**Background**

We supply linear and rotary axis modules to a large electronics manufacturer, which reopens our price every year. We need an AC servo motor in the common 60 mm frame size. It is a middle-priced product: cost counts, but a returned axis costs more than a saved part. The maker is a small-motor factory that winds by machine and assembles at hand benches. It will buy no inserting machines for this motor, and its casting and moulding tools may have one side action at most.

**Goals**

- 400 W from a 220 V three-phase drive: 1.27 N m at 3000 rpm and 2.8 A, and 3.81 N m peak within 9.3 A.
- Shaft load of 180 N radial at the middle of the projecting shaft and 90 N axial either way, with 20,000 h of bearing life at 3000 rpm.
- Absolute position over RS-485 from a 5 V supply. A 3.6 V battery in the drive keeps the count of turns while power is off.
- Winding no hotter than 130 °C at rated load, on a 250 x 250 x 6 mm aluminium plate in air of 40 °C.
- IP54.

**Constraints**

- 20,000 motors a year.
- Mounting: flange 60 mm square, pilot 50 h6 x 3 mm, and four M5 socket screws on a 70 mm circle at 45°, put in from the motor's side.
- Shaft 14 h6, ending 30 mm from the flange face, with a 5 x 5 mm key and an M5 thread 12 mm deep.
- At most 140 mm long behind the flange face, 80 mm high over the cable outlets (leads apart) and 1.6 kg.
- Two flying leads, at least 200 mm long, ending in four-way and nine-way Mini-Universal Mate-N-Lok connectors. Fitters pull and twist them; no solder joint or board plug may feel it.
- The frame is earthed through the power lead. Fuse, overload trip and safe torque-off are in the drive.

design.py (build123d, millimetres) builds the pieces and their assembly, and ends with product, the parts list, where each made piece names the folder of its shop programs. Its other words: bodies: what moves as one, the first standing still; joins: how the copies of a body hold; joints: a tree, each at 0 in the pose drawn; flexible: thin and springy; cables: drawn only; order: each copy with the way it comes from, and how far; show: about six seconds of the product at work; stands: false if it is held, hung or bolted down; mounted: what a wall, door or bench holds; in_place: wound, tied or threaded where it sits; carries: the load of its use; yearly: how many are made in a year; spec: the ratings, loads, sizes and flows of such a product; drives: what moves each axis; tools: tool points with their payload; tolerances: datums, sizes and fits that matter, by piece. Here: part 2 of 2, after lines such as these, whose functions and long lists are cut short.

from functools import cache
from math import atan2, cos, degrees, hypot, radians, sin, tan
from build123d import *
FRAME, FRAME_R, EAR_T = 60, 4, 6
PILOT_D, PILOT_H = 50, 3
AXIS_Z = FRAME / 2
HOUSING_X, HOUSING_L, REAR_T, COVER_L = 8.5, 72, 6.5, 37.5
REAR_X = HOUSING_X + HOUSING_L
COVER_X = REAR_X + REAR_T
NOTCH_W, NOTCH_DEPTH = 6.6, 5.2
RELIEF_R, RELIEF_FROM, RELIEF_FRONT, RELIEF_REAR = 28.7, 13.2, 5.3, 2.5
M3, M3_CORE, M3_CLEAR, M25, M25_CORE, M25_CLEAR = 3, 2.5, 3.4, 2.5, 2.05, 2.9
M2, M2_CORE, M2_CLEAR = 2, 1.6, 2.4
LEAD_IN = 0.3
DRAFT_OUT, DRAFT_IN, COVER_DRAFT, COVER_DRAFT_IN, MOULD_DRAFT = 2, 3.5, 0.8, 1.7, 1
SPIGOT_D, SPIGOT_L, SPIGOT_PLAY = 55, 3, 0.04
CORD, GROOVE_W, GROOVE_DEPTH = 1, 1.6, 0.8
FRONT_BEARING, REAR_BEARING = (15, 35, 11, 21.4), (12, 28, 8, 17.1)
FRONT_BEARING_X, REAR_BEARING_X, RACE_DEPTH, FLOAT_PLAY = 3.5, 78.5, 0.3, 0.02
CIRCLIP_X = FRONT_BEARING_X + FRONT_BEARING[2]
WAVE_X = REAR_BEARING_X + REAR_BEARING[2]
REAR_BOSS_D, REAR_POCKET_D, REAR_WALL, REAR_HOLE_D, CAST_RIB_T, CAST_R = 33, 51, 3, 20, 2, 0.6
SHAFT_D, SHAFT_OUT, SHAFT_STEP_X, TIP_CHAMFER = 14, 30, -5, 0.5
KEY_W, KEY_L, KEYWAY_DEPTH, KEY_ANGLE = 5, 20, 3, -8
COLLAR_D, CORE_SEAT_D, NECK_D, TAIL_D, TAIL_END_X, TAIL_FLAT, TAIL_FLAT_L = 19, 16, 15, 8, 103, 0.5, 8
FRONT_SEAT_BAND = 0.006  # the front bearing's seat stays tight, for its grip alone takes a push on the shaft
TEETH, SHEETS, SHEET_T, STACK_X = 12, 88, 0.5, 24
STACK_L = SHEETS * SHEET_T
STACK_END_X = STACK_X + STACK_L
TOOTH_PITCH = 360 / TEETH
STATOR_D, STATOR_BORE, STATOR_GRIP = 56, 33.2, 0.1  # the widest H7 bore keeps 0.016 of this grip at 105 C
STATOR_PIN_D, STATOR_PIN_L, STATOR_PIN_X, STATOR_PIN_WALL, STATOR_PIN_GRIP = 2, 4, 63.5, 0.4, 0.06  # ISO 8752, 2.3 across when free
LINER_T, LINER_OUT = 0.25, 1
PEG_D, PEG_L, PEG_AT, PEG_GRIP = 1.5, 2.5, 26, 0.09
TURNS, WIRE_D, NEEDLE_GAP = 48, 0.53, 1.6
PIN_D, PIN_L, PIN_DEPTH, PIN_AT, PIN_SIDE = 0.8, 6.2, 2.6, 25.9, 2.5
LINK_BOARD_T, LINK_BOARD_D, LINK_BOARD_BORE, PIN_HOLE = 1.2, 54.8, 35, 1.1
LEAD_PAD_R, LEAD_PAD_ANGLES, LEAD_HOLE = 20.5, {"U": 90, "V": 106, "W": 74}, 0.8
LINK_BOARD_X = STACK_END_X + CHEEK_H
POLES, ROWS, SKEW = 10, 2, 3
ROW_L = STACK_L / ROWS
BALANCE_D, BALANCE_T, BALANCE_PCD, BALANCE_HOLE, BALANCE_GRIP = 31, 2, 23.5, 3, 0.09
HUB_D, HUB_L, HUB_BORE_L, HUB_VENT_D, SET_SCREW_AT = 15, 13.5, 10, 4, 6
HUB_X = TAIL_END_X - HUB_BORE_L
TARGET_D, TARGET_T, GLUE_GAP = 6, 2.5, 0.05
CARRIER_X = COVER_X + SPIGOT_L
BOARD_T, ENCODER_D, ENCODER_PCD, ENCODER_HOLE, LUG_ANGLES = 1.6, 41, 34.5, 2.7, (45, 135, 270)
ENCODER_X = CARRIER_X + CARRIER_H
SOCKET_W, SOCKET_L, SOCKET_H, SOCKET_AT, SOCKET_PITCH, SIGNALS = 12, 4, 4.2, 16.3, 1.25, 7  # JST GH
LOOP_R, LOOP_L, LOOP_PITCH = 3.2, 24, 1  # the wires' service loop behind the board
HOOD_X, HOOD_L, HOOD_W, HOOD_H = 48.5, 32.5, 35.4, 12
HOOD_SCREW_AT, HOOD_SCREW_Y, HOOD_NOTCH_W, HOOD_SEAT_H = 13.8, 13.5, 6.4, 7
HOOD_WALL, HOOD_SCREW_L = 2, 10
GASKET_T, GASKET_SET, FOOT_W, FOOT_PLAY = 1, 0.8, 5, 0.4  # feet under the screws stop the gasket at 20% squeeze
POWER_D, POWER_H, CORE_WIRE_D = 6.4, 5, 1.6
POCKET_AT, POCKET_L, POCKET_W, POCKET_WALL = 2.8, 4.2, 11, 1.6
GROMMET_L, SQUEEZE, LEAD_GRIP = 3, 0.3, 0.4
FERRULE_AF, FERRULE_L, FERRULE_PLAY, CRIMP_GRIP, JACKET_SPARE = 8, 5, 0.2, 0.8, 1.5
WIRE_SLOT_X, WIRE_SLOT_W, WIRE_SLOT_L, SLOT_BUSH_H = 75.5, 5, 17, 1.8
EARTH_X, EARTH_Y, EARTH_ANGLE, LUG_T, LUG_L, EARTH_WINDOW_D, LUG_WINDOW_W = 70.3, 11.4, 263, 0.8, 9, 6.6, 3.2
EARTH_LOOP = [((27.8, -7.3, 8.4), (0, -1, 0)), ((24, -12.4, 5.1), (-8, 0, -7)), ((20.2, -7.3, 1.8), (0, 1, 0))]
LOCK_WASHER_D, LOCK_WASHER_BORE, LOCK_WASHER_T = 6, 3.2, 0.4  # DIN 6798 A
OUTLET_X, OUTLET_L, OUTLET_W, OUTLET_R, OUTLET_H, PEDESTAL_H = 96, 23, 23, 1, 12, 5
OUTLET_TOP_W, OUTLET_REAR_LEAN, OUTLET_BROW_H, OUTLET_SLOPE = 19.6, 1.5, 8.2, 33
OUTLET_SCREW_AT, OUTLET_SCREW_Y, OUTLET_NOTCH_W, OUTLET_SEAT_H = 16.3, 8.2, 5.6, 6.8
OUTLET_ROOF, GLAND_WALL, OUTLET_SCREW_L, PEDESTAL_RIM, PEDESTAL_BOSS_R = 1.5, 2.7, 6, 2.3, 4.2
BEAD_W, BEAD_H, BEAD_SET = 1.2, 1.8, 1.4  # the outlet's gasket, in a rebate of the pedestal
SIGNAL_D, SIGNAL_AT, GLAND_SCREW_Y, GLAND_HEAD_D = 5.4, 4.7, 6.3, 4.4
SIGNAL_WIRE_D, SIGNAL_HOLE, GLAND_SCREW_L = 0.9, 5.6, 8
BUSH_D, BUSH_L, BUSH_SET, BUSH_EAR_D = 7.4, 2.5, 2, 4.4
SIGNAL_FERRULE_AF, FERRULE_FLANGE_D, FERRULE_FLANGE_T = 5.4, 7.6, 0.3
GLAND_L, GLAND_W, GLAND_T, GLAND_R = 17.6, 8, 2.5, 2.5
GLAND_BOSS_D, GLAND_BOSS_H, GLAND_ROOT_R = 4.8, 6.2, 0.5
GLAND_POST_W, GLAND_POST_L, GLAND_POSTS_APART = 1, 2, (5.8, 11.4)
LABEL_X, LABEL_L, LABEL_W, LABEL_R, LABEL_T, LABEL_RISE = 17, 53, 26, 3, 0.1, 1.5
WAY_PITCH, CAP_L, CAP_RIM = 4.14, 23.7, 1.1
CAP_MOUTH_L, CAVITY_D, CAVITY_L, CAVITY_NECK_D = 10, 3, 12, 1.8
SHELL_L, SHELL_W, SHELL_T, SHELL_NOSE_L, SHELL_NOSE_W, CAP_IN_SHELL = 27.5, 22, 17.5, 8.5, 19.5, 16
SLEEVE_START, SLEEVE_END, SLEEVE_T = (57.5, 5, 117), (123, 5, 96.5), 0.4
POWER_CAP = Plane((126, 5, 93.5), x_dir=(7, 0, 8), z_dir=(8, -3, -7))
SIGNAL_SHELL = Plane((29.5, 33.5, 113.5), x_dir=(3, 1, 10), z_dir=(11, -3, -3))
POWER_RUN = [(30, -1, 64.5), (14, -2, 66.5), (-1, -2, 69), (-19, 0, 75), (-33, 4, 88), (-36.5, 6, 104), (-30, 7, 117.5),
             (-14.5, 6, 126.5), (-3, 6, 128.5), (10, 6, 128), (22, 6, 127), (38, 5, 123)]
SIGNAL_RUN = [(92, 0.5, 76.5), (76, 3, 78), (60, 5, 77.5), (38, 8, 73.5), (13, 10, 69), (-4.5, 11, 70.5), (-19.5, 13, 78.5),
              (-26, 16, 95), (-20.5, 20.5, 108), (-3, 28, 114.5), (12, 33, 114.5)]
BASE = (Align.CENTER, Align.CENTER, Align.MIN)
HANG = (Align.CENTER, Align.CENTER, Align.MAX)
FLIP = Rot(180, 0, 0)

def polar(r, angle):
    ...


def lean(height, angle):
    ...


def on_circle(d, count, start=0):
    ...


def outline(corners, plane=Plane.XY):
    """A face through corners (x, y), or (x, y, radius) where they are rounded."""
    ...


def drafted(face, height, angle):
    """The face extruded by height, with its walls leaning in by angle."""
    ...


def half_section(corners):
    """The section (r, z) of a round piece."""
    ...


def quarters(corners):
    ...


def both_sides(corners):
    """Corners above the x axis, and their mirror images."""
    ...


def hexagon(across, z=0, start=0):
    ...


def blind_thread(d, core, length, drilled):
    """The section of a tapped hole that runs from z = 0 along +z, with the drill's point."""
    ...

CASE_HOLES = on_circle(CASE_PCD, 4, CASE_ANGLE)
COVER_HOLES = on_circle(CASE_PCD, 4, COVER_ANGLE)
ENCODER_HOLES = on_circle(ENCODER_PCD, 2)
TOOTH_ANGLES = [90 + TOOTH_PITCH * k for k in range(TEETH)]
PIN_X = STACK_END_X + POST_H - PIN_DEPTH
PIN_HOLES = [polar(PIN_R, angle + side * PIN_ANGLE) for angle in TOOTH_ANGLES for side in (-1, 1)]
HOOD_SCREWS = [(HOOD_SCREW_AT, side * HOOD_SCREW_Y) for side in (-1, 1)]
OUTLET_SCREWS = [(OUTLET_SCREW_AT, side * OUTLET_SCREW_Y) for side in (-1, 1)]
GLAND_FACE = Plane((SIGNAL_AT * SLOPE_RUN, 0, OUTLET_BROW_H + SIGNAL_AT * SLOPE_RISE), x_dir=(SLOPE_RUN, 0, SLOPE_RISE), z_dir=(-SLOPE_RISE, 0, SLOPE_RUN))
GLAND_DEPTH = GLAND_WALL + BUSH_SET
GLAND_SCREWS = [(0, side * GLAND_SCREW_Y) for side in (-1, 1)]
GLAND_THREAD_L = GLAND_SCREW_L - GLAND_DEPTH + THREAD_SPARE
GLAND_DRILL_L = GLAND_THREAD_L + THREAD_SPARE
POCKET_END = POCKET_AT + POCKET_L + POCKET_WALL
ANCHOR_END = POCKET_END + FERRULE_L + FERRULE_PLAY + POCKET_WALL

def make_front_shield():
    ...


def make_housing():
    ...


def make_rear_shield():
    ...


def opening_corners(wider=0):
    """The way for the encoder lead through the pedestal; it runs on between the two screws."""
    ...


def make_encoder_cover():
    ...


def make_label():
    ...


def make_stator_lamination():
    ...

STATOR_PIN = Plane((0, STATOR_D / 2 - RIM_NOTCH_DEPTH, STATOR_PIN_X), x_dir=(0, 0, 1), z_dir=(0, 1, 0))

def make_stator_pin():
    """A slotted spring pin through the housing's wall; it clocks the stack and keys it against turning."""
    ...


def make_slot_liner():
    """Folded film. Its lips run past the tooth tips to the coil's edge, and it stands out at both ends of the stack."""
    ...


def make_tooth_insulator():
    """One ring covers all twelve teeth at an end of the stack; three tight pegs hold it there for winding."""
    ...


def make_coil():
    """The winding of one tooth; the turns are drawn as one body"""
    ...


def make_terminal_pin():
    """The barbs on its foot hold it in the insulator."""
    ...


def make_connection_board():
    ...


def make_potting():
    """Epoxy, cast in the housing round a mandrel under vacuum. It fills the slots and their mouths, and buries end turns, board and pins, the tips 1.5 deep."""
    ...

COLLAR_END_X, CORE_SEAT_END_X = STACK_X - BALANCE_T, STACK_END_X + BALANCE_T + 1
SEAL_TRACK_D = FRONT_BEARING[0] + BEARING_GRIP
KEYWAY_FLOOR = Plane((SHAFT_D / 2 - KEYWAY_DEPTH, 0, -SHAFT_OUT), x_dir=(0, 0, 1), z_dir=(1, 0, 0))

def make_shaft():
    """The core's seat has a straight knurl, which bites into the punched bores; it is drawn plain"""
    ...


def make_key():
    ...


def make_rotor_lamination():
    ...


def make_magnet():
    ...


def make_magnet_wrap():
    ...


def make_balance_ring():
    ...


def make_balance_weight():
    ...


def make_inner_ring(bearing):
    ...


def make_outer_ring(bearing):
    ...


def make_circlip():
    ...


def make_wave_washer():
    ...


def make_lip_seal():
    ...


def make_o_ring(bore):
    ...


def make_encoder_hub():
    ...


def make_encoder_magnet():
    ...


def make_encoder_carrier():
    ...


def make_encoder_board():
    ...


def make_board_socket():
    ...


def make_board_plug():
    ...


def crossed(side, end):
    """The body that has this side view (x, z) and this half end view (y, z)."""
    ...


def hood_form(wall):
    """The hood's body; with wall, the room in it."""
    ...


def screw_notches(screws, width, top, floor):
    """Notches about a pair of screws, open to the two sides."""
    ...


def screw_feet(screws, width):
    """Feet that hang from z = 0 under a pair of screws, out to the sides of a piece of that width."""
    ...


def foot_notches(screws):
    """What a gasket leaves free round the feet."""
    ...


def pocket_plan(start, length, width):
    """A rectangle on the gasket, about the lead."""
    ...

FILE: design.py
def make_power_hood():
    room_h, gate = HOOD_H - HOOD_WALL - GASKET_SET, POWER_D / 2 + 0.1
    nest_w = FERRULE_AF / cos(radians(30)) + 2 * FERRULE_PLAY
    with BuildPart() as room:
        add(hood_form(HOOD_WALL))
        add(screw_notches(HOOD_SCREWS, HOOD_NOTCH_W + 3.4, HOOD_H, HOOD_SEAT_H - HOOD_WALL), mode=Mode.SUBTRACT)
        add(screw_notches(HOOD_SCREWS, FOOT_W + 3.4, HOOD_SEAT_H, 0), mode=Mode.SUBTRACT)
        # Walls round the grommet and the ferrule
        wide, narrow = POCKET_W / 2 + POCKET_WALL, nest_w / 2 + POCKET_WALL
        walls = both_sides([(0, wide), (POCKET_END, wide), (POCKET_END, narrow), (ANCHOR_END, narrow)])
        add(drafted(outline(walls, Plane.XY.offset(HOOD_H - HOOD_WALL)), -HOOD_H, MOULD_DRAFT), mode=Mode.SUBTRACT)
    with BuildPart() as hood:
        add(hood_form(0))
        fillet(hood.edges().group_by(Axis.Z)[-1], 0.5)
        add(room.part, mode=Mode.SUBTRACT)
        add(Pos(0, 0, GASKET_SET) * screw_feet(HOOD_SCREWS, HOOD_W))
        extrude(pocket_plan(POCKET_AT, POCKET_L, POCKET_W), room_h, taper=MOULD_DRAFT, mode=Mode.SUBTRACT)
        # The ferrule's nest: its end walls take pull and push, and its roof a twist
        extrude(pocket_plan(POCKET_END - FERRULE_PLAY, FERRULE_L + 2 * FERRULE_PLAY, nest_w), POWER_H + (FERRULE_AF + FERRULE_PLAY) / 2 - GASKET_SET,
                taper=MOULD_DRAFT, mode=Mode.SUBTRACT)
        with BuildSketch(Plane.YZ.offset(-1)):
            with Locations((0, POWER_H)):
                Circle(gate)
            Trapezoid(2 * (gate + lean(POWER_H, MOULD_DRAFT)), POWER_H, 90 - MOULD_DRAFT, align=(Align.CENTER, Align.MIN))
        extrude(amount=ANCHOR_END + 2, mode=Mode.SUBTRACT)
        add(screw_notches(HOOD_SCREWS, HOOD_NOTCH_W, HOOD_H + 1, HOOD_SEAT_H), mode=Mode.SUBTRACT)
        with Locations(*HOOD_SCREWS):
            Cone(M25_CLEAR / 2 + lean(HOOD_SEAT_H, MOULD_DRAFT), M25_CLEAR / 2, HOOD_SEAT_H, align=BASE, mode=Mode.SUBTRACT)
    return hood.part


def make_hood_gasket():
    """Its bush lines the housing's wire slot."""
    slot = (WIRE_SLOT_X - HOOD_X, 0)
    with BuildPart() as gasket:
        extrude(outline(both_sides([(0, HOOD_W / 2, 0.5), (HOOD_L, HOOD_W / 2, 0.5)])), GASKET_T)
        with BuildSketch():
            with Locations(slot):
                SlotOverall(WIRE_SLOT_L, WIRE_SLOT_W, rotation=90)
        extrude(amount=-SLOT_BUSH_H)
        with BuildSketch():
            add(foot_notches(HOOD_SCREWS))
            with Locations(slot):
                SlotOverall(WIRE_SLOT_L - 2 * GASKET_T, WIRE_SLOT_W - 2 * GASKET_T, rotation=90)
            with Locations(Location((EARTH_X - HOOD_X, EARTH_Y), EARTH_ANGLE)):
                Circle(EARTH_WINDOW_D / 2)
                with Locations((LUG_L / 2, 0)):
                    SlotCenterToCenter(LUG_L, LUG_WINDOW_W)
            with Locations((STATOR_PIN_X - HOOD_X, 0)):
                Circle((STATOR_PIN_D + FOOT_PLAY) / 2)
        extrude(amount=SLOT_BUSH_H, both=True, mode=Mode.SUBTRACT)
    return gasket.part


def make_power_grommet():
    """Wider and higher than its pocket and tight on the lead; it swells into the pocket's spare length."""
    with BuildPart() as grommet:
        extrude(pocket_plan(POCKET_AT, GROMMET_L, POCKET_W + 2 * SQUEEZE), HOOD_H - HOOD_WALL - GASKET_SET + SQUEEZE, taper=MOULD_DRAFT)
        with Locations(Plane.YZ):
            with Locations((0, POWER_H)):
                Hole((POWER_D - LEAD_GRIP) / 2, HOOD_L)
    return grommet.part


def make_power_ferrule():
    """Crimped to a hexagon, it sinks into the jacket all round and anchors the lead in the hood."""
    with BuildPart() as ferrule:
        extrude(hexagon(FERRULE_AF), FERRULE_L)
        Hole((POWER_D - CRIMP_GRIP) / 2)
        chamfer(ferrule.edges().filter_by(GeomType.CIRCLE), LEAD_IN)
    return ferrule.part


def make_signal_ferrule():
    """Crimped on the jacket. Its flange lies between grommet and gland against pull and push, and its hexagon in the gland against a twist."""
    with BuildPart() as ferrule:
        extrude(hexagon(SIGNAL_FERRULE_AF, start=30), FERRULE_L - FERRULE_FLANGE_T)
        Cylinder(FERRULE_FLANGE_D / 2, FERRULE_FLANGE_T, align=HANG)
        Hole((SIGNAL_D - CRIMP_GRIP) / 2)
    return ferrule.part


def make_lock_washer():
    with BuildPart() as washer:
        with BuildSketch():
            Circle(LOCK_WASHER_D / 2)
            Circle(LOCK_WASHER_BORE / 2, mode=Mode.SUBTRACT)
            with PolarLocations(LOCK_WASHER_D / 2, 9):
                Rectangle(1.4, 0.3, mode=Mode.SUBTRACT)
        extrude(amount=LOCK_WASHER_T)
    return washer.part


def make_earth_lug():
    barrel = CORE_WIRE_D / 2 + 0.6
    with BuildPart() as lug:
        with BuildSketch():
            Circle(5.5 / 2)
            Rectangle(LUG_L, 2, align=(Align.MIN, Align.CENTER))
            Circle(3.2 / 2, mode=Mode.SUBTRACT)
        extrude(amount=LUG_T)
        with BuildSketch(Plane.YZ.offset(LUG_L)):
            with Locations((0, LUG_T + CORE_WIRE_D / 2 + 0.1)):
                Circle(barrel)
                Circle(CORE_WIRE_D / 2, mode=Mode.SUBTRACT)
        extrude(amount=-LUG_L / 2)
    return lug.part


def outlet_room():
    """The pedestal's opening runs on up to the roof."""
    with BuildPart(mode=Mode.PRIVATE) as room:
        add(drafted(outline(opening_corners(), Plane.XY.offset(PEDESTAL_H)), OUTLET_H - OUTLET_ROOF - PEDESTAL_H, DRAFT_IN))
        split(bisect_by=GLAND_FACE.offset(-GLAND_WALL), keep=Keep.BOTTOM)
    return room.part


def outlet_moulding():
    """Its whole rim bears on the pedestal, so that it cannot rock about its two screws."""
    with BuildPart(mode=Mode.PRIVATE) as moulding:
        add(crossed([(0, PEDESTAL_H), (OUTLET_L, PEDESTAL_H), (OUTLET_L - OUTLET_REAR_LEAN, OUTLET_H), (lean(OUTLET_H - PEDESTAL_H, MOULD_DRAFT), OUTLET_H)],
                    [(OUTLET_W / 2, PEDESTAL_H), (OUTLET_TOP_W / 2, OUTLET_H)]))
        fillet([edge for edge in moulding.edges() if abs(edge.tangent_at().Z) > 0.5], OUTLET_R)
        split(bisect_by=GLAND_FACE, keep=Keep.BOTTOM)
        add(outlet_room(), mode=Mode.SUBTRACT)
        add(screw_notches(OUTLET_SCREWS, OUTLET_NOTCH_W, OUTLET_H, OUTLET_SEAT_H), mode=Mode.SUBTRACT)
        with Locations(*OUTLET_SCREWS):
            Hole(M25_CLEAR / 2)
    return moulding.part


def drilled_through(d):
    """How deep a drill's point goes to clear the outlet's wall."""
    return GLAND_WALL + 0.2 + lean(d / 2, 31)


def make_encoder_outlet():
    with BuildPart() as outlet:
        add(outlet_moulding())
        with Locations(GLAND_FACE):
            Hole(SIGNAL_HOLE / 2, drilled_through(0))
            with Locations(*GLAND_SCREWS):
                CounterSinkHole(M2_CLEAR / 2, GLAND_HEAD_D / 2, drilled_through(0), counter_sink_angle=90)
    return outlet.part


def make_outlet_gasket():
    """A narrow, tall bead, which is soft enough not to lift the outlet's nose."""
    with BuildPart() as gasket:
        with BuildSketch():
            add(outline(opening_corners(BEAD_W)))
            add(outline(opening_corners()), mode=Mode.SUBTRACT)
        extrude(amount=BEAD_H)
    return gasket.part


def make_signal_grommet():
    """Tight on the lead, with an ear that seals round each of the gland's screws."""
    with BuildPart() as grommet:
        with BuildSketch(mode=Mode.PRIVATE) as plan:
            Circle(BUSH_D / 2)
            SlotCenterToCenter(2 * GLAND_SCREW_Y, BUSH_EAR_D, rotation=90)
            fillet([v for v in plan.vertices() if 1 < abs(v.Y) < BUSH_D / 2], 2)
        add(drafted(plan.sketch.face(), BUSH_L, MOULD_DRAFT))
        Hole((SIGNAL_D - LEAD_GRIP) / 2)
        with Locations(*GLAND_SCREWS):
            Hole((M2 - SQUEEZE) / 2)
    return grommet.part


def gland_casting():
    r, root = GLAND_BOSS_D / 2, GLAND_BOSS_D / 2 - lean(GLAND_T, DRAFT_OUT)
    plan = outline(both_sides([(side * GLAND_W / 2, GLAND_L / 2, GLAND_R) for side in (1, -1)]))
    with BuildPart(mode=Mode.PRIVATE) as boss:
        revolve(half_section([(0, 0), (GLAND_W, 0), (GLAND_W, GLAND_T), (root, GLAND_T, GLAND_ROOT_R), (r - lean(GLAND_BOSS_H, DRAFT_OUT), GLAND_BOSS_H, CAST_R),
                              (0, GLAND_BOSS_H)]), Axis.Z)
    with BuildPart(mode=Mode.PRIVATE) as casting:
        with Locations(*GLAND_SCREWS):
            add(boss.part)
        add(drafted(plan, GLAND_BOSS_H, DRAFT_OUT), mode=Mode.INTERSECT)
        with BuildSketch(Plane.XY.reverse()):
            with GridLocations(*GLAND_POSTS_APART, 2, 2):
                Rectangle(GLAND_POST_W, GLAND_POST_L)
        extrude(amount=BUSH_SET, taper=DRAFT_IN)
        # The ferrule's flange lies flush, so that the grommet is squeezed evenly
        with BuildSketch(Plane.YZ):
            Trapezoid(FERRULE_FLANGE_D + FERRULE_PLAY + 2 * lean(FERRULE_FLANGE_T, DRAFT_IN), FERRULE_FLANGE_T, 90 - DRAFT_IN, align=(Align.CENTER, Align.MIN))
        extrude(amount=GLAND_W, both=True, mode=Mode.SUBTRACT)
        add(drafted(hexagon(SIGNAL_FERRULE_AF + FERRULE_PLAY, GLAND_T, 30), -GLAND_T, -DRAFT_IN), mode=Mode.SUBTRACT)
    return casting.part


def make_gland():
    """Two screws in blind tapped bosses draw it onto the grommet, until its posts meet the outlet. It is of zinc: plastic bosses this slim would split."""
    with BuildPart() as tapped:
        revolve(blind_thread(M2, M2_CORE, GLAND_THREAD_L, GLAND_DRILL_L), Axis.Z)
    with BuildPart() as gland:
        add(gland_casting())
        with Locations(*GLAND_SCREWS):
            add(tapped.part, mode=Mode.SUBTRACT)
    return gland.part


# ---------------------------------------------------------------- plugs

def ways(rows):
    return [(WAY_PITCH * (i - (rows - 1) / 2), WAY_PITCH * (j - (rows - 1) / 2)) for i in range(rows) for j in range(rows)]


def cap_side(rows):
    return rows * WAY_PITCH + 2 * CAP_RIM


def make_cap(rows):
    """A square cap of rows x rows ways, its mouth toward +z, with two wings that latch in a panel."""
    half = cap_side(rows) / 2
    wing = [(half - 0.5, 0), (half + 1.6, 0), (half + 2, 10), (half + 3.4, 12), (half + 3.4, 13), (half + 1.8, 16.5), (half + 1.2, 16.5), (half + 0.6, 2.5),
            (half - 0.5, 2.5)]
    with BuildPart() as cap:
        Box(2 * half, 2 * half, CAP_L, align=BASE)
        fillet(cap.edges().filter_by(Axis.Z), 0.5)
        for angle in (0, 180):
            extrude(Rot(0, 0, angle) * half_section(wing), 2.5, both=True)
        with BuildSketch(Plane.XY.offset(CAP_L)) as mouth:
            Rectangle(rows * WAY_PITCH, rows * WAY_PITCH)
            chamfer(mouth.vertices().group_by(Axis.Y)[0], 1)
        extrude(amount=-CAP_MOUTH_L, mode=Mode.SUBTRACT)
        with Locations(*ways(rows)):
            Hole(CAVITY_D / 2, CAVITY_L)
            Hole(CAVITY_NECK_D / 2)
    return cap.part


def make_contact():
    """A crimp pin; its lances spring out behind the neck of the cavity."""
    barrel, waist, floor = CAVITY_D / 2 - 0.1, CAVITY_NECK_D / 2, CAP_L - CAP_MOUTH_L
    with BuildPart() as contact:
        revolve(half_section([(0, 9), (barrel - 0.3, 9), (barrel - 0.3, 4), (barrel, 4), (barrel, CAVITY_L), (waist, CAVITY_L), (waist, floor), (waist + 0.3, floor),
                              (0.5, floor + 2), (0.5, CAP_L - 3), (0.2, CAP_L - 2.5), (0, CAP_L - 2.5)]), Axis.Z)
    return contact.part


def make_clamp_shell():
    """One of two like halves, which close over the nine-way cap and bite on the jacket; their latches are left off"""
    half, step, cap = SHELL_T / 2, SHELL_L - SHELL_NOSE_L, cap_side(3)
    with BuildPart() as shell:
        extrude(half_section([(-SHELL_W / 2, 0), (SHELL_W / 2, 0), (SHELL_W / 2, step), (SHELL_NOSE_W / 2, step), (SHELL_NOSE_W / 2, SHELL_L),
                              (-SHELL_NOSE_W / 2, SHELL_L), (-SHELL_NOSE_W / 2, step), (-SHELL_W / 2, step)]), -half)
        fillet(shell.edges().filter_by(Axis.X).group_by(Axis.Z)[0].sort_by(Axis.Y)[-1], 3)
        with Locations((0, 0, 3)):
            Box(cap, cap, SHELL_L, align=BASE, mode=Mode.SUBTRACT)
        with Locations((0, 0, CAP_IN_SHELL)):
            Box(cap + 4, 5, SHELL_L, align=BASE, mode=Mode.SUBTRACT)
        with Locations((0, 0, step)):
            Box(SHELL_W, 5, SHELL_L, align=BASE, mode=Mode.SUBTRACT)
        Hole((SIGNAL_D - LEAD_GRIP) / 2)
        # Grip grooves, the window of the jacket clamp, and the latches' pockets
        with BuildSketch(Plane.XZ.offset(-half)):
            with Locations((0, 14)):
                with GridLocations(0, 1.6, 1, 4):
                    Rectangle(14, 0.6)
            with Locations((0, 5)):
                Rectangle(5.5, 3.5)
            with Locations((-SHELL_W / 2, 10), (SHELL_W / 2, 10)):
                Rectangle(3, 6)
        extrude(amount=1, mode=Mode.SUBTRACT)
    return shell.part


SLEEVE = Plane(SLEEVE_START, z_dir=Vector(SLEEVE_END) - Vector(SLEEVE_START))
SLEEVE_L = (Vector(SLEEVE_END) - Vector(SLEEVE_START)).length
JACKET_END = 28


def make_sleeve():
    """Shrunk onto the jacket's end; it swells over the four loose cores."""
    tight = POWER_D / 2 - 0.05
    swell = [(tight, JACKET_END), (4, 40), (5, 53), (4.6, 63), (4, SLEEVE_L)]
    with BuildPart() as sleeve:
        with BuildSketch(Plane.XZ):
            with BuildLine():
                inside = Spline(*swell, tangents=((0, 1), (-0.1, 1)))
                outside = Spline(*[(r + SLEEVE_T, z) for r, z in swell], tangents=((0, 1), (-0.1, 1)))
                Polyline(inside @ 0, (tight, 0), (tight + SLEEVE_T, 0), outside @ 0)
                Line(inside @ 1, outside @ 1)
            make_face()
        revolve(axis=Axis.Z)
    return sleeve.part


# ---------------------------------------------------------------- screws

def shank(d, length):
    return [(0, -length), (0.38 * d, -length), (d / 2, 0.12 * d - length), (d / 2, 0)]


def cross_recess(d, z):
    return outline(quarters([(d / 2, -d / 8), (d / 2, d / 8), (d / 8, d / 8)]), Plane.XY.offset(z))


def make_cap_screw(length):
    with BuildPart() as screw:
        revolve(half_section([*shank(M3, length), (2.75, 0), (2.75, 3, 0.5), (0, 3)]), Axis.Z)
        extrude(hexagon(2.5, 3), -1.65, mode=Mode.SUBTRACT)
    return screw.part


def make_pan_screw(d, length):
    head, high = {M3: (5.6, 2.4), M25: (5, 2.1)}[d]
    with BuildPart() as screw:
        revolve(half_section([*shank(d, length), (head / 2, 0), (head / 2, high, high / 2), (0, high)]), Axis.Z)
        extrude(cross_recess(d, high), -0.6 * high, mode=Mode.SUBTRACT)
    return screw.part


def make_gland_screw():
    with BuildPart() as screw:
        revolve(half_section([*shank(M2, GLAND_SCREW_L)[:-1], (M2 / 2, (M2 - GLAND_HEAD_D) / 2), (GLAND_HEAD_D / 2, 0), (1.3, 0.5), (0, 0.5)]), Axis.Z)
        extrude(cross_recess(2.4, 0.5), -1.2, mode=Mode.SUBTRACT)
    return screw.part


def make_set_screw():
    with BuildPart() as screw:
        revolve(half_section([*shank(M3, 4), (0, 0)]), Axis.Z)
        extrude(hexagon(1.5, 0), -1.2, mode=Mode.SUBTRACT)
    return screw.part


# ---------------------------------------------------------------- places

def at(x, angle=0):
    """On the axis at station x, z to the rear, turned by angle."""
    return Plane((x, 0, AXIS_Z), x_dir=(0, 1, 0), z_dir=(1, 0, 0)).location * Rot(0, 0, angle)


HOOD = Pos(HOOD_X, 0, FRAME)
OUTLET = Pos(OUTLET_X, 0, FRAME)
GLAND = OUTLET * GLAND_FACE.location
EARTH = Pos(EARTH_X, EARTH_Y, FRAME) * Rot(0, 0, EARTH_ANGLE)
ENCODER = at(ENCODER_X + BOARD_T) * Rot(0, 180, 0)
SOCKET = ENCODER * Pos(0, SOCKET_AT, BOARD_T)
SIGNAL_CAP = SIGNAL_SHELL.offset(CAP_IN_SHELL)
POWER_WAYS, SIGNAL_WAYS = ways(2), ways(3)[1:-1]

if __name__ == "__main__":
    stator_lamination, rotor_lamination, liner, insulator = make_stator_lamination(), make_rotor_lamination(), make_slot_liner(), make_tooth_insulator()
    coil, pin, magnet, balance_ring, weight = make_coil(), make_terminal_pin(), make_magnet(), make_balance_ring(), make_balance_weight()
    joint_ring, contact, shell, gland_screw = make_o_ring(SPIGOT_D - 2 * CORD), make_contact(), make_clamp_shell(), make_gland_screw()
    front_screw, rear_screw, cover_screw = make_cap_screw(10), make_cap_screw(12), make_cap_screw(40)
    hood_screw, outlet_screw, encoder_screw = make_pan_screw(M25, HOOD_SCREW_L), make_pan_screw(M25, OUTLET_SCREW_L), make_pan_screw(M25, 25)
    assembly = Compound(children=[
        at(HOUSING_X) * make_housing(),  # Housing-1
        at(0) * make_front_shield(),  # Front shield-1
        at(REAR_X) * make_rear_shield(),  # Rear shield-1
        at(COVER_X) * make_encoder_cover(),  # Encoder cover-1
        Location((LABEL_X + LABEL_L / 2, -FRAME / 2, AXIS_Z + LABEL_RISE), (90, 0, 0)) * make_label(),  # Label-1
        *[at(NOTCH_DEPTH) * Pos(x, y) * FLIP * front_screw for x, y in CASE_HOLES],  # Front screw
        *[at(COVER_X) * Pos(x, y) * rear_screw for x, y in CASE_HOLES],  # Rear screw
        *[at(COVER_X + COVER_L - RELIEF_REAR) * Pos(x, y) * cover_screw for x, y in COVER_HOLES],  # Cover screw
        *[at(x + GROOVE_W / 2) * joint_ring for x in (HOUSING_X, COVER_X)],  # O-ring
        at(REAR_X - GROOVE_W / 2) * make_o_ring(STATOR_D - 2 * CORD),  # Rear O-ring-1
        *[at(STACK_X + SHEET_T * k) * stator_lamination for k in range(SHEETS)],  # Stator lamination
        *[at(STACK_X - LINER_OUT, angle + TOOTH_PITCH / 2) * liner for angle in TOOTH_ANGLES],  # Slot liner
        at(STACK_END_X) * insulator,  # Tooth insulator-1
        at(STACK_X, 180) * FLIP * insulator,  # Tooth insulator-2
        *[at(STACK_X + STACK_L / 2, angle) * coil for angle in TOOTH_ANGLES],  # Coil
        *[at(PIN_X) * Pos(x, y) * pin for x, y in PIN_HOLES],  # Terminal pin
        at(LINK_BOARD_X) * make_connection_board(),  # Connection board-1
        at(0) * STATOR_PIN.location * make_stator_pin(),  # Stator pin-1
        at(0) * make_potting(),  # Potting-1
        at(0, KEY_ANGLE) * make_shaft(),  # Shaft-1
        at(0, KEY_ANGLE) * KEYWAY_FLOOR.location * make_key(),  # Key-1
        *[at(STACK_X + SHEET_T * k, SKEW * (k * ROWS // SHEETS)) * rotor_lamination for k in range(SHEETS)],  # Rotor lamination
        *[at(STACK_X + ROW_L * row, SKEW * row + 360 * k / POLES) * magnet for row in range(ROWS) for k in range(POLES)],  # Magnet
        at(STACK_X) * make_magnet_wrap(),  # Magnet wrap-1
        *[at(x) * balance_ring for x in (COLLAR_END_X, STACK_END_X)],  # Balance ring
        *[at(x, angle) * Pos(BALANCE_PCD / 2, 0) * weight for x, angle in ((COLLAR_END_X, 0), (STACK_END_X, 180))],  # Balance weight
        at(FRONT_BEARING_X) * make_inner_ring(FRONT_BEARING),  # Front bearing inner ring-1
        at(FRONT_BEARING_X) * make_outer_ring(FRONT_BEARING),  # Front bearing outer ring-1
        at(REAR_BEARING_X) * make_inner_ring(REAR_BEARING),  # Rear bearing inner ring-1
        at(REAR_BEARING_X) * make_outer_ring(REAR_BEARING),  # Rear bearing outer ring-1
        at(CIRCLIP_X, 90) * make_circlip(),  # Circlip-1
        at(WAVE_X) * make_wave_washer(),  # Wave washer-1
        at(-PILOT_H) * make_lip_seal(),  # Lip seal-1
        at(HUB_X, KEY_ANGLE) * make_encoder_hub(),  # Encoder hub-1
        at(HUB_X + SET_SCREW_AT, KEY_ANGLE) * Location((TAIL_D / 2 - TAIL_FLAT + 4, 0, 0), (0, 90, 0)) * make_set_screw(),  # Set screw-1
        at(HUB_X + HUB_L - TARGET_T) * make_encoder_magnet(),  # Encoder magnet-1
        at(CARRIER_X) * make_encoder_carrier(),  # Encoder carrier-1
        ENCODER * make_encoder_board(),  # Encoder board-1
        *[at(ENCODER_X + BOARD_T) * Pos(x, y) * encoder_screw for x, y in ENCODER_HOLES],  # Encoder screw
        SOCKET * make_board_socket(),  # Board socket-1
        SOCKET * make_board_plug(),  # Board plug-1
        HOOD * make_power_hood(),  # Power hood-1
        HOOD * Pos(0, 0, (GASKET_SET - GASKET_T) / 2) * make_hood_gasket(),  # Hood gasket-1
        HOOD * make_power_grommet(),  # Power grommet-1
        HOOD * Location((POCKET_END, 0, POWER_H), (0, 90, -90)) * make_power_ferrule(),  # Power ferrule-1
        *[HOOD * Pos(x, y, HOOD_SEAT_H) * hood_screw for x, y in HOOD_SCREWS],  # Hood screw
        EARTH * make_earth_lug(),  # Earth lug-1
        EARTH * Pos(0, 0, LUG_T) * make_lock_washer(),  # Lock washer-1
        EARTH * Pos(0, 0, LUG_T + LOCK_WASHER_T) * make_pan_screw(M3, 5),  # Earth screw-1
        OUTLET * make_encoder_outlet(),  # Encoder outlet-1
        OUTLET * Pos(0, 0, PEDESTAL_H - (BEAD_SET + BEAD_H) / 2) * make_outlet_gasket(),  # Outlet gasket-1
        *[OUTLET * Pos(x, y, OUTLET_SEAT_H) * outlet_screw for x, y in OUTLET_SCREWS],  # Outlet screw
        GLAND * Pos(0, 0, -GLAND_DEPTH - (BUSH_L - BUSH_SET) / 2) * make_signal_grommet(),  # Signal grommet-1
        GLAND * Pos(0, 0, -GLAND_DEPTH) * FLIP * make_gland(),  # Gland-1
        *[GLAND * Pos(x, y) * gland_screw for x, y in GLAND_SCREWS],  # Gland screw
        GLAND * Pos(0, 0, -GLAND_DEPTH - FERRULE_FLANGE_T) * FLIP * make_signal_ferrule(),  # Signal ferrule-1
        SLEEVE.location * make_sleeve(),  # Sleeve-1
        POWER_CAP.location * make_cap(2),  # Power plug-1
        SIGNAL_CAP.location * make_cap(3),  # Signal plug-1
        *[POWER_CAP.location * Pos(x, y) * contact for x, y in POWER_WAYS],  # Plug contact
        *[SIGNAL_CAP.location * Pos(x, y) * contact for x, y in SIGNAL_WAYS],  # Plug contact
        *[SIGNAL_SHELL.location * Rot(0, 0, angle) * shell for angle in (0, 180)],  # Clamp shell
    ])


# ---------------------------------------------------------------- product

def copies(name, last, first=1):
    return [f"{name}-{k}" for k in range(first, last + 1)]


def made(name, material, finish, **more):
    return {name: {"folder": name.lower().replace(" ", "_"), "material": material, "finish": finish, **more}}


def put(names, way, travel):
    return {"put": [names] if isinstance(names, str) else names, "from": list(way), "travel": travel}


def point(place, spot, way):
    """A point of a cable and its direction, both given at a place."""
    start = (place * Pos(*spot)).position
    return ["frame", list(start), list(((place * Pos(Vector(spot) + Vector(way))).position - start).normalized())]


def run(before, spots, after):
    """A lead's free run between the points that are held."""
    line = [Vector(p) for p in (before[-1][1], *spots, after[0][1])]
    return [*before, *[["frame", list(b), list(((b - a).normalized() + (c - b).normalized()).normalized())] for a, b, c in zip(line, line[1:], line[2:])], *after]


def cable(d, colour, through):
    return {"d": d, "finish": f"{colour} plastic", "through": through}


FRONT, REAR, UP, DOWN = (-1, 0, 0), (1, 0, 0), (0, 0, 1), (0, 0, -1)
KEY_SIDE = (0, *polar(1, KEY_ANGLE))
STATOR, ROTOR, MAGNETS = copies("Stator lamination", SHEETS), copies("Rotor lamination", SHEETS), copies("Magnet", ROWS * POLES)
ROW_SHEETS = SHEETS // ROWS
JACKET_START, SIGNAL_START = ANCHOR_END + JACKET_SPARE, -GLAND_DEPTH - FERRULE_L - JACKET_SPARE
CORES = {"U": ("red", (0, -1.3)), "V": ("white", (-1.3, 0)), "W": ("blue", (1.3, 0)), "PE": ("green and yellow", (0, 1.3))}
SIGNAL_COLOURS = ("red", "black", "brown", "white", "blue", "yellow", "grey")
SIGNAL_LAY = [(x / 4, y / 4) for x, y in SIGNAL_WAYS]
PHASE_X = LINK_BOARD_X + LINK_BOARD_T + CORE_WIRE_D / 2


def phase_wire(phase):
    """It bends down through the wire slot, and runs straight along its channel onto its pad."""
    colour, (y, z) = CORES[phase]
    pad_y, pad_z = polar(LEAD_PAD_R, LEAD_PAD_ANGLES[phase])
    run_x, bend = PHASE_X - HOOD_X - JACKET_START, 3.5 * CORE_WIRE_D
    way, above_pad = Vector(run_x, pad_y - y).normalized(), Pos(PHASE_X, pad_y, FRAME + POWER_H + z)
    return cable(CORE_WIRE_D, colour, [point(HOOD, (JACKET_START, y, POWER_H + z), way), point(above_pad, way * -bend, way),
                                       point(above_pad, (0, 0, -bend), DOWN), point(Pos(PHASE_X, pad_y, AXIS_Z), (0, 0, pad_z), DOWN)])

def earth_wire():
    """It loops over the phase wires and back under them, so that it is the last core to come taut."""
    colour, (y, z) = CORES["PE"]
    barrel = LUG_T + CORE_WIRE_D / 2 + 0.1
    return cable(CORE_WIRE_D, colour, [point(HOOD, (JACKET_START, y, POWER_H + z), (1, 0, 0.2)), *[point(HOOD, spot, way) for spot, way in EARTH_LOOP],
                                       point(EARTH, (LUG_L - 1, 0, barrel), FRONT)])


def signal_wire(k, colour, lay):
    """It hangs in a loop behind the board and comes over the rim into the plug; the cover can stand 60 back while it is plugged."""
    side, top = k - SIGNALS // 2, SOCKET_L / 2 + 2
    plug = Pos((SOCKET * Pos(0, top, SOCKET_H / 2)).position)
    loop = [(1.5 * LOOP_R, 5.3, (5, 0, -3)), (4 * LOOP_R, -5, DOWN), (4 * LOOP_R, -LOOP_L, DOWN), (3 * LOOP_R, -LOOP_L - LOOP_R, FRONT),
            (2 * LOOP_R, -LOOP_L, UP)]
    over_rim = [(2 * LOOP_R, 0, UP), (LOOP_R, LOOP_R, FRONT), (0, 0, DOWN)]
    return cable(SIGNAL_WIRE_D, colour, [point(GLAND, (*lay, SIGNAL_START), DOWN),
                                         *[point(plug, (x, side * LOOP_PITCH, z), way) for x, z, way in loop],
                                         *[point(plug, (x, side * SOCKET_PITCH, z), way) for x, z, way in over_rim]])


product = {
    "name": "AC servo motor, 400 W, 60 mm flange",
    "yearly": 20000,
    "pieces": {
        **made("Housing", "aluminium 6063-T6", "#1b1b1e paint"),
        **made("Front shield", "aluminium A380", "aluminium", inside="#1b1b1e paint"),
        **made("Rear shield", "aluminium A380", "#1b1b1e paint"),
        **made("Encoder cover", "aluminium A380", "#252528 paint"),
        **made("Label", "PET", "white plastic"),
        # Both laminations carry an insulating coat on each side
        **made("Stator lamination", "electrical steel M400-50A", "steel"),
        **made("Rotor lamination", "electrical steel M400-50A", "steel"),
        **made("Slot liner", "PET", "white plastic"),
        **made("Tooth insulator", "PBT-GF30 V0", "#e8e2cf plastic"),
        **made("Connection board", "FR4", "green plastic"),
        **made("Shaft", "steel C45", "steel"),
        **made("Balance ring", "brass C260", "brass"),
        **made("Encoder hub", "brass C360", "brass"),
        **made("Encoder carrier", "PBT-GF30 V0", "black plastic"),
        **made("Encoder board", "FR4", "green plastic"),
        **made("Power hood", "PA6-GF30 V0", "#2a2a2e plastic"),
        **made("Encoder outlet", "PA6-GF30 V0", "#2a2a2e plastic"),
        **made("Gland", "zinc", "zinc"),
        **made("Hood gasket", "rubber NBR", "black rubber"),
        **made("Outlet gasket", "rubber NBR", "black rubber"),
        **made("Power grommet", "rubber NBR", "black rubber"),
        **made("Signal grommet", "rubber NBR", "black rubber"),
        "Coil": {"bought": f"enamelled copper wire {WIRE_D} mm, grade 2, class F, {TURNS} turns", "material": "copper", "finish": "copper", "grams": 10.6},
        "Terminal pin": {"bought": f"tinned brass terminal pin {PIN_D} x {PIN_L}, barbed foot", "material": "brass", "finish": "tin", "grams": 0.03},
        "Stator pin": {"bought": f"slotted spring pin ISO 8752 {STATOR_PIN_D} x {STATOR_PIN_L}", "material": "spring steel", "finish": "blackened steel", "grams": 0.06},
        "Potting": {"bought": "epoxy potting resin, mineral filled, class F", "material": "epoxy resin", "finish": "black plastic", "grams": 33},
        # North and south poles take turns round the rotor; both go by one name
        "Magnet": {"bought": "NdFeB arc magnet N42SH, nickel plated, 8 x 2.6 x 22", "material": "NdFeB", "finish": "nickel", "grams": 3},
        "Magnet wrap": {"bought": "glass yarn, wound wet with epoxy", "material": "glass yarn", "finish": "clear", "grams": 1.2},
        "Balance weight": {"bought": "epoxy balancing putty", "material": "epoxy resin", "finish": "blue plastic", "grams": 0.03},
        "Key": {"bought": f"parallel key DIN 6885 {KEY_W} x {KEY_W} x {KEY_L}, one end round", "material": "steel C45", "finish": "steel", "grams": 3.8},
        # Both bearings are 2Z C3: shielded, filled for life with polyurea grease, and with clearance to spare for their tight seats
        "Front bearing inner ring": {"bought": "BEARING 6202", "grams": 22},
        "Front bearing outer ring": {"bought": "BEARING 6202", "grams": 23},
        "Rear bearing inner ring": {"bought": "BEARING 6001", "grams": 10},
        "Rear bearing outer ring": {"bought": "BEARING 6001", "grams": 11},
        "Circlip": {"bought": "circlip DIN 472 35 x 1.5", "material": "spring steel", "finish": "blackened steel", "grams": 3.5, "flexible": True},
        "Wave washer": {"bought": "wave washer 27 x 21 x 0.3, free height 2.2", "material": "spring steel", "finish": "blackened steel", "grams": 0.5, "flexible": True},
        "Lip seal": {"bought": "radial shaft seal 15 x 25 x 5 NBR", "material": "rubber NBR", "finish": "black rubber", "grams": 3},
        "O-ring": {"bought": "ORING 53x1"},
        "Rear O-ring": {"bought": "ORING 54x1"},
        "Encoder magnet": {"bought": "MAGNET 6x2.5"},  # magnetised across its diameter
        "Board socket": {"bought": "socket JST SM07B-GHS-TB, 7 ways, 50 V 1 A", "material": "PA6", "finish": "#e8e2cf plastic", "grams": 0.3},
        "Board plug": {"bought": "plug JST GHR-07V-S, 7 ways, 50 V 1 A", "material": "PA6", "finish": "white plastic", "grams": 0.2},
        "Earth lug": {"bought": "earth ring terminal M3, 0.5 to 1.25 mm2", "material": "copper", "finish": "tin", "grams": 0.4},
        "Lock washer": {"bought": "serrated lock washer DIN 6798 A 3.2", "material": "spring steel", "finish": "zinc steel", "grams": 0.06},
        "Power ferrule": {"bought": f"aluminium crimp ferrule for a {POWER_D} cable, {FERRULE_L} long", "material": "aluminium", "finish": "aluminium", "grams": 0.4},
        "Signal ferrule": {"bought": f"flanged brass crimp ferrule for a {SIGNAL_D} cable, {FERRULE_L} long", "material": "brass", "finish": "tin", "grams": 0.4},
        "Sleeve": {"bought": "heat-shrink sleeve, polyolefin, 600 V", "material": "LDPE", "finish": "black rubber", "grams": 0.8, "flexible": True},
        "Power plug": {"bought": "plug housing AMP 172159-1, 4 ways, 600 V 9.5 A", "material": "PA6", "finish": "#eeece4 plastic", "grams": 1.6},
        "Signal plug": {"bought": "plug housing AMP 172161-1, 9 ways", "material": "PA6", "finish": "#eeece4 plastic", "grams": 3},
        "Plug contact": {"bought": "crimp pin contact, Mini-Universal Mate-N-Lok, 9.5 A", "material": "brass", "finish": "tin", "grams": 0.2},
        "Clamp shell": {"bought": "strain relief clip for a 9-way plug, half shell", "material": "PA6", "finish": "black plastic", "grams": 2.5},
        # The machine screws and the set screw go in with medium thread locker, except the earth screw; it is no piece
        "Front screw": {"bought": "ISO4762 M3x10", "finish": "blackened steel"},
        "Rear screw": {"bought": "ISO4762 M3x12", "finish": "blackened steel"},
        "Cover screw": {"bought": "ISO4762 M3x40", "finish": "blackened steel"},
        "Hood screw": {"bought": f"ISO7045 M2.5x{HOOD_SCREW_L}", "finish": "blackened steel"},
        "Outlet screw": {"bought": f"ISO7045 M2.5x{OUTLET_SCREW_L}", "finish": "blackened steel"},
        "Encoder screw": {"bought": "ISO7045 M2.5x25"},
        "Earth screw": {"bought": "ISO7045 M3x5"},
        "Set screw": {"bought": "ISO4026 M3x4"},
        "Gland screw": {"bought": f"raised countersunk screw ISO 7047 M2x{GLAND_SCREW_L}", "material": "steel", "finish": "zinc steel", "grams": 0.2,
                        "threads": [{"male": True, "d": M2, "pitch": 0.4, "from": [0, 0, (M2 - GLAND_HEAD_D) / 2], "to": [0, 0, -GLAND_SCREW_L]}]},
    },
    "bodies": {
        "frame": ["Housing-1"],
        "rotor": ["Shaft-1", "Key-1", *ROTOR, *MAGNETS, "Magnet wrap-1", *copies("Balance ring", 2), *copies("Balance weight", 2),
                  "Front bearing inner ring-1", "Rear bearing inner ring-1", "Encoder hub-1", "Set screw-1", "Encoder magnet-1"],
    },
    "joins": [
        # Dots of adhesive bond each sheet as it is stacked; the housing is shrunk over the one stack, and the other is pressed on the shaft
        *[[a, b, "glue"] for stack in (STATOR, ROTOR[:ROW_SHEETS], ROTOR[ROW_SHEETS:]) for a, b in zip(stack[1:], stack)],
        *[[sheet, "Housing-1", "press"] for sheet in STATOR],
        *[[sheet, "Shaft-1", "press"] for sheet in ROTOR],
        ["Stator pin-1", "Housing-1", "press"],
        *[[name, sheet, "press"] for name, stack in zip(copies("Tooth insulator", 2), (STATOR[::-1], STATOR)) for sheet in stack[:round(PEG_L / SHEET_T)]],
        *[[name, insulator, "tie"] for name in copies("Coil", TEETH) for insulator in copies("Tooth insulator", 2)],
        *[[f"Terminal pin-{k + 1}", other, how] for k in range(2 * TEETH)
          for other, how in (("Tooth insulator-1", "press"), (f"Coil-{k // 2 + 1}", "solder"), ("Connection board-1", "solder"))],
        # The resin runs through all twelve slots, and bonds the wound stack to the housing at both ends
        *[["Potting-1", name, "glue"] for name in ("Housing-1", "Connection board-1", *copies("Tooth insulator", 2), *copies("Coil", TEETH))],
        *[[name, f"Balance ring-{k // POLES + 1}", "glue"] for k, name in enumerate(MAGNETS)],
        *[["Magnet wrap-1", name, "glue"] for name in MAGNETS],
        *[[f"Balance ring-{k}", "Shaft-1", "press"] for k in (1, 2)],
        *[[f"Balance weight-{k}", f"Balance ring-{k}", "glue"] for k in (1, 2)],
        ["Key-1", "Shaft-1", "press"],
        ["Front bearing inner ring-1", "Shaft-1", "press"],
        ["Rear bearing inner ring-1", "Shaft-1", "press"],
        ["Lip seal-1", "Front shield-1", "press"],
        ["Encoder magnet-1", "Encoder hub-1", "glue"],
        ["Board socket-1", "Encoder board-1", "solder"],
        ["Board plug-1", "Board socket-1", "press"],  # it latches; latch and contacts are left off
        ["Label-1", "Housing-1", "glue"],
        *[[f"Plug contact-{k + 1}", "Power plug-1" if k < len(POWER_WAYS) else "Signal plug-1", "snap"] for k in range(len(POWER_WAYS) + SIGNALS)],
        *[[name, "Signal plug-1", "clamp"] for name in copies("Clamp shell", 2)],
    ],
    "joints": [{"name": "shaft", "type": "hinge", "on": "frame", "moves": "rotor", "at": [0, 0, AXIS_Z], "axis": [1, 0, 0]}],
    "drives": [{"joint": "shaft", "by": ["Stator lamination-1", "Magnet-1"], "rated": 1.27, "peak": 3.81, "speed": 18000, "brake": False}],
    "tools": [{"on": "Shaft-1", "at": [-SHAFT_OUT / 2, 0, AXIS_Z], "payload_kg": 18.4}],
    # Motor rail: 220 V three-phase from the drive, 2.8 A rated and 9.3 A peak. Four-way plug, power lead of 4 x 0.5 mm2;
    #   U, V and W end on the connection board, which links the coils in star, and PE on the earth lug, on a spot left bare of paint.
    # Encoder rail: 5 V, 0.1 A from the drive, and 3.6 V from its battery. Nine-way plug, signal lead, socket of the encoder board:
    #   5 V, 0 V, battery pair, RS-485 pair and screen. The battery feeds only the turn counter, with about 15 uA.
    # Fuse, overload trip and safe torque-off are in the drive. The motor has no brake, fan or stop button.
    "cables": [
        cable(POWER_D, "#222226", run([point(HOOD, (x, 0, POWER_H), FRONT) for x in (JACKET_START, -1)], POWER_RUN,
                                      [point(SLEEVE.location, (0, 0, z), UP) for z in (0, JACKET_END / 2, JACKET_END)])),
        *[phase_wire(phase) for phase in LEAD_PAD_ANGLES],
        earth_wire(),
        *[cable(CORE_WIRE_D, colour, [point(Pos(SLEEVE.offset(z).origin + (POWER_CAP.x_dir * x + POWER_CAP.y_dir * y) * spread), (0, 0, 0), SLEEVE.z_dir)
                                      for z, spread in ((JACKET_END, 0.5), (SLEEVE_L - 5, 0.62))] + [point(POWER_CAP.location, (x, y, z), UP) for z in (1, 8)])
          for (colour, _), (x, y) in zip(CORES.values(), POWER_WAYS)],
        cable(SIGNAL_D, "#222226", run([point(GLAND, (0, 0, z), UP) for z in (SIGNAL_START, -1)], SIGNAL_RUN,
                                       [point(SIGNAL_SHELL.location, (0, 0, z), UP) for z in (0, 6)])),
        *[signal_wire(k, colour, lay) for k, (colour, lay) in enumerate(zip(SIGNAL_COLOURS, sorted([(0, 0), *on_circle(3 * SIGNAL_WIRE_D, SIGNALS - 1, 19)], key=lambda spot: spot[1])))],
        *[cable(SIGNAL_WIRE_D, colour, [point(SIGNAL_SHELL.location, (*lay, 6), UP), *[point(SIGNAL_CAP.location, (*way, z), UP) for z in (0, 8)]])
          for colour, lay, way in zip(SIGNAL_COLOURS, SIGNAL_LAY, SIGNAL_WAYS)],
    ],
    "order": [
        put("Housing-1", UP, 80),
        {"group": "stator", "steps": [
            # The stack is built to its height, within half a sheet
            *[put(sheet, REAR, 10) for sheet in STATOR],
            put("Tooth insulator-2", FRONT, 10),
            put(copies("Slot liner", TEETH), REAR, 50),
            put("Tooth insulator-1", REAR, 10),
            put(copies("Terminal pin", 2 * TEETH), REAR, 10),
            {"put": copies("Coil", TEETH), "in_place": "wound"},
            put("Connection board-1", REAR, 10)]},
        put("@stator", REAR, 70),
        put("Stator pin-1", UP, 10),
        {"put": ["Potting-1"], "in_place": "poured"},  # the wire slot and the earth screw's thread are plugged meanwhile
        put("Hood gasket-1", UP, 20),
        # Grommet, ferrule and lug come down with the lead; its phase wires slide onto their pads and are soldered from the open rear
        put("Power grommet-1", UP, 20),
        put("Power ferrule-1", UP, 20),
        put("Earth lug-1", UP, 20),
        put("Lock washer-1", UP, 20),
        put("Earth screw-1", UP, 20),
        put("Power hood-1", UP, 20),
        put(copies("Hood screw", 2), UP, 20),
        {"group": "rotor", "steps": [
            {"put": ["Shaft-1"]},
            put("Balance ring-1", REAR, 90),
            {"group": "front core", "steps": [put(sheet, REAR, 10) for sheet in ROTOR[:ROW_SHEETS]]},
            put("@front core", REAR, 90),
            put(MAGNETS[:POLES], REAR, 90),
            {"group": "rear core", "steps": [put(sheet, REAR, 10) for sheet in ROTOR[ROW_SHEETS:]]},
            put("@rear core", REAR, 70),
            put(MAGNETS[POLES:], REAR, 70),
            put("Balance ring-2", REAR, 45),
            {"put": ["Magnet wrap-1"], "in_place": "wound"},
            # The putty goes in soft, in the holes that each rotor asks for
            put("Balance weight-1", FRONT, 60),
            put("Balance weight-2", REAR, 45),
            put(["Rear bearing inner ring-1", "Rear bearing outer ring-1"], REAR, 35),
            {"group": "front end", "steps": [
                {"put": ["Front shield-1"]},
                put(["Front bearing inner ring-1", "Front bearing outer ring-1"], REAR, 25),
                put("Circlip-1", REAR, 15),
                put("O-ring-1", REAR, 15)]},
            put("@front end", FRONT, 60)]},
        put("@rotor", FRONT, 110),
        put(copies("Front screw", 4), FRONT, 50),
        {"group": "rear end", "steps": [
            {"put": ["Rear shield-1"]},
            put("Wave washer-1", FRONT, 20),
            put("Rear O-ring-1", FRONT, 10),
            put("O-ring-2", REAR, 10)]},
        put("@rear end", REAR, 35),
        put(copies("Rear screw", 4), REAR, 35),
        put("Lip seal-1", FRONT, 40),
        {"group": "hub", "steps": [{"put": ["Encoder hub-1"]}, put("Encoder magnet-1", REAR, 10)]},
        put("@hub", REAR, 20),
        put("Set screw-1", KEY_SIDE, 35),
        put("Encoder carrier-1", REAR, 25),
        {"group": "encoder", "steps": [{"put": ["Encoder board-1"]}, put("Board socket-1", FRONT, 10)]},
        put("@encoder", REAR, 15),
        put(copies("Encoder screw", 2), REAR, 35),
        {"group": "cover", "steps": [
            {"put": ["Encoder cover-1"]},
            put("Outlet gasket-1", UP, 10),
            {"group": "outlet", "steps": [
                {"put": ["Encoder outlet-1"]},
                {"group": "lead end", "steps": [
                    {"put": ["Signal ferrule-1"]},
                    put("Gland-1", -GLAND_FACE.z_dir, 15),
                    put("Signal grommet-1", GLAND_FACE.z_dir, 15)]},
                put("@lead end", DOWN, 15),
                put(copies("Gland screw", 2), GLAND_FACE.z_dir, 15)]},
            put("@outlet", UP, 15),
            put(copies("Outlet screw", 2), UP, 20)]},
        # The plug goes into the open encoder, with the cover held behind it on the wires' loop
        put("Board plug-1", UP, 10),
        put("@cover", REAR, 35),
        put(copies("Cover screw", 4), REAR, 50),
        put("Power plug-1", POWER_CAP.z_dir, 30),
        put(copies("Plug contact", len(POWER_WAYS)), -POWER_CAP.z_dir, 25),
        {"put": ["Sleeve-1"], "in_place": "threaded"},  # slid on before the contacts are crimped, and shrunk now
        put("Signal plug-1", UP, 30),
        put(copies("Plug contact", len(POWER_WAYS) + SIGNALS, len(POWER_WAYS) + 1), -SIGNAL_CAP.z_dir, 25),
        put("Clamp shell-1", SIGNAL_SHELL.y_dir, 10),
        put("Clamp shell-2", -SIGNAL_SHELL.y_dir, 10),
        put("Key-1", KEY_SIDE, 30),
        put("Label-1", (0, -1, 0), 10),
    ],
    "show": [{"move": {"shaft": 90}, "seconds": 0.8}, {"move": {"shaft": 180}, "seconds": 0.8}, {"move": {"shaft": -90}, "seconds": 1.2},
             {"move": {"shaft": 1080}, "seconds": 3.2, "steady": True}],
    "carries": [{"on": ["Shaft-1"], "newtons": 180}],
    "stands": False,
    "mounted": ["Front shield-1"],
    "tolerances": {
        "Front shield": {"features": [{"at": [PILOT_D / 2, 0, -PILOT_H / 2], "size": "h6"}]},
        "Shaft": {"features": [{"at": [SEAL_TRACK_D / 2, 0, FRONT_BEARING_X + FRONT_BEARING[2] / 2], "size": [-FRONT_SEAT_BAND, 0]}]},
    },
    "spec": {
        "grams": 1300,
        "volts": 220, "watts": 400, "ip": 54,
        "mates": [["Front shield-1", "PCD 70"], ["Shaft-1", "M5"]],
        "loads": [{"on": "Shaft-1", "newtons": 180, "way": [0, 0, -1], "at": [-SHAFT_OUT / 2, 0, AXIS_Z]},
                  {"on": "Shaft-1", "newtons": 90, "way": [1, 0, 0], "at": [-SHAFT_OUT, 0, AXIS_Z]},
                  {"joint": "shaft", "newton_metres": 3.81}],
    },
}
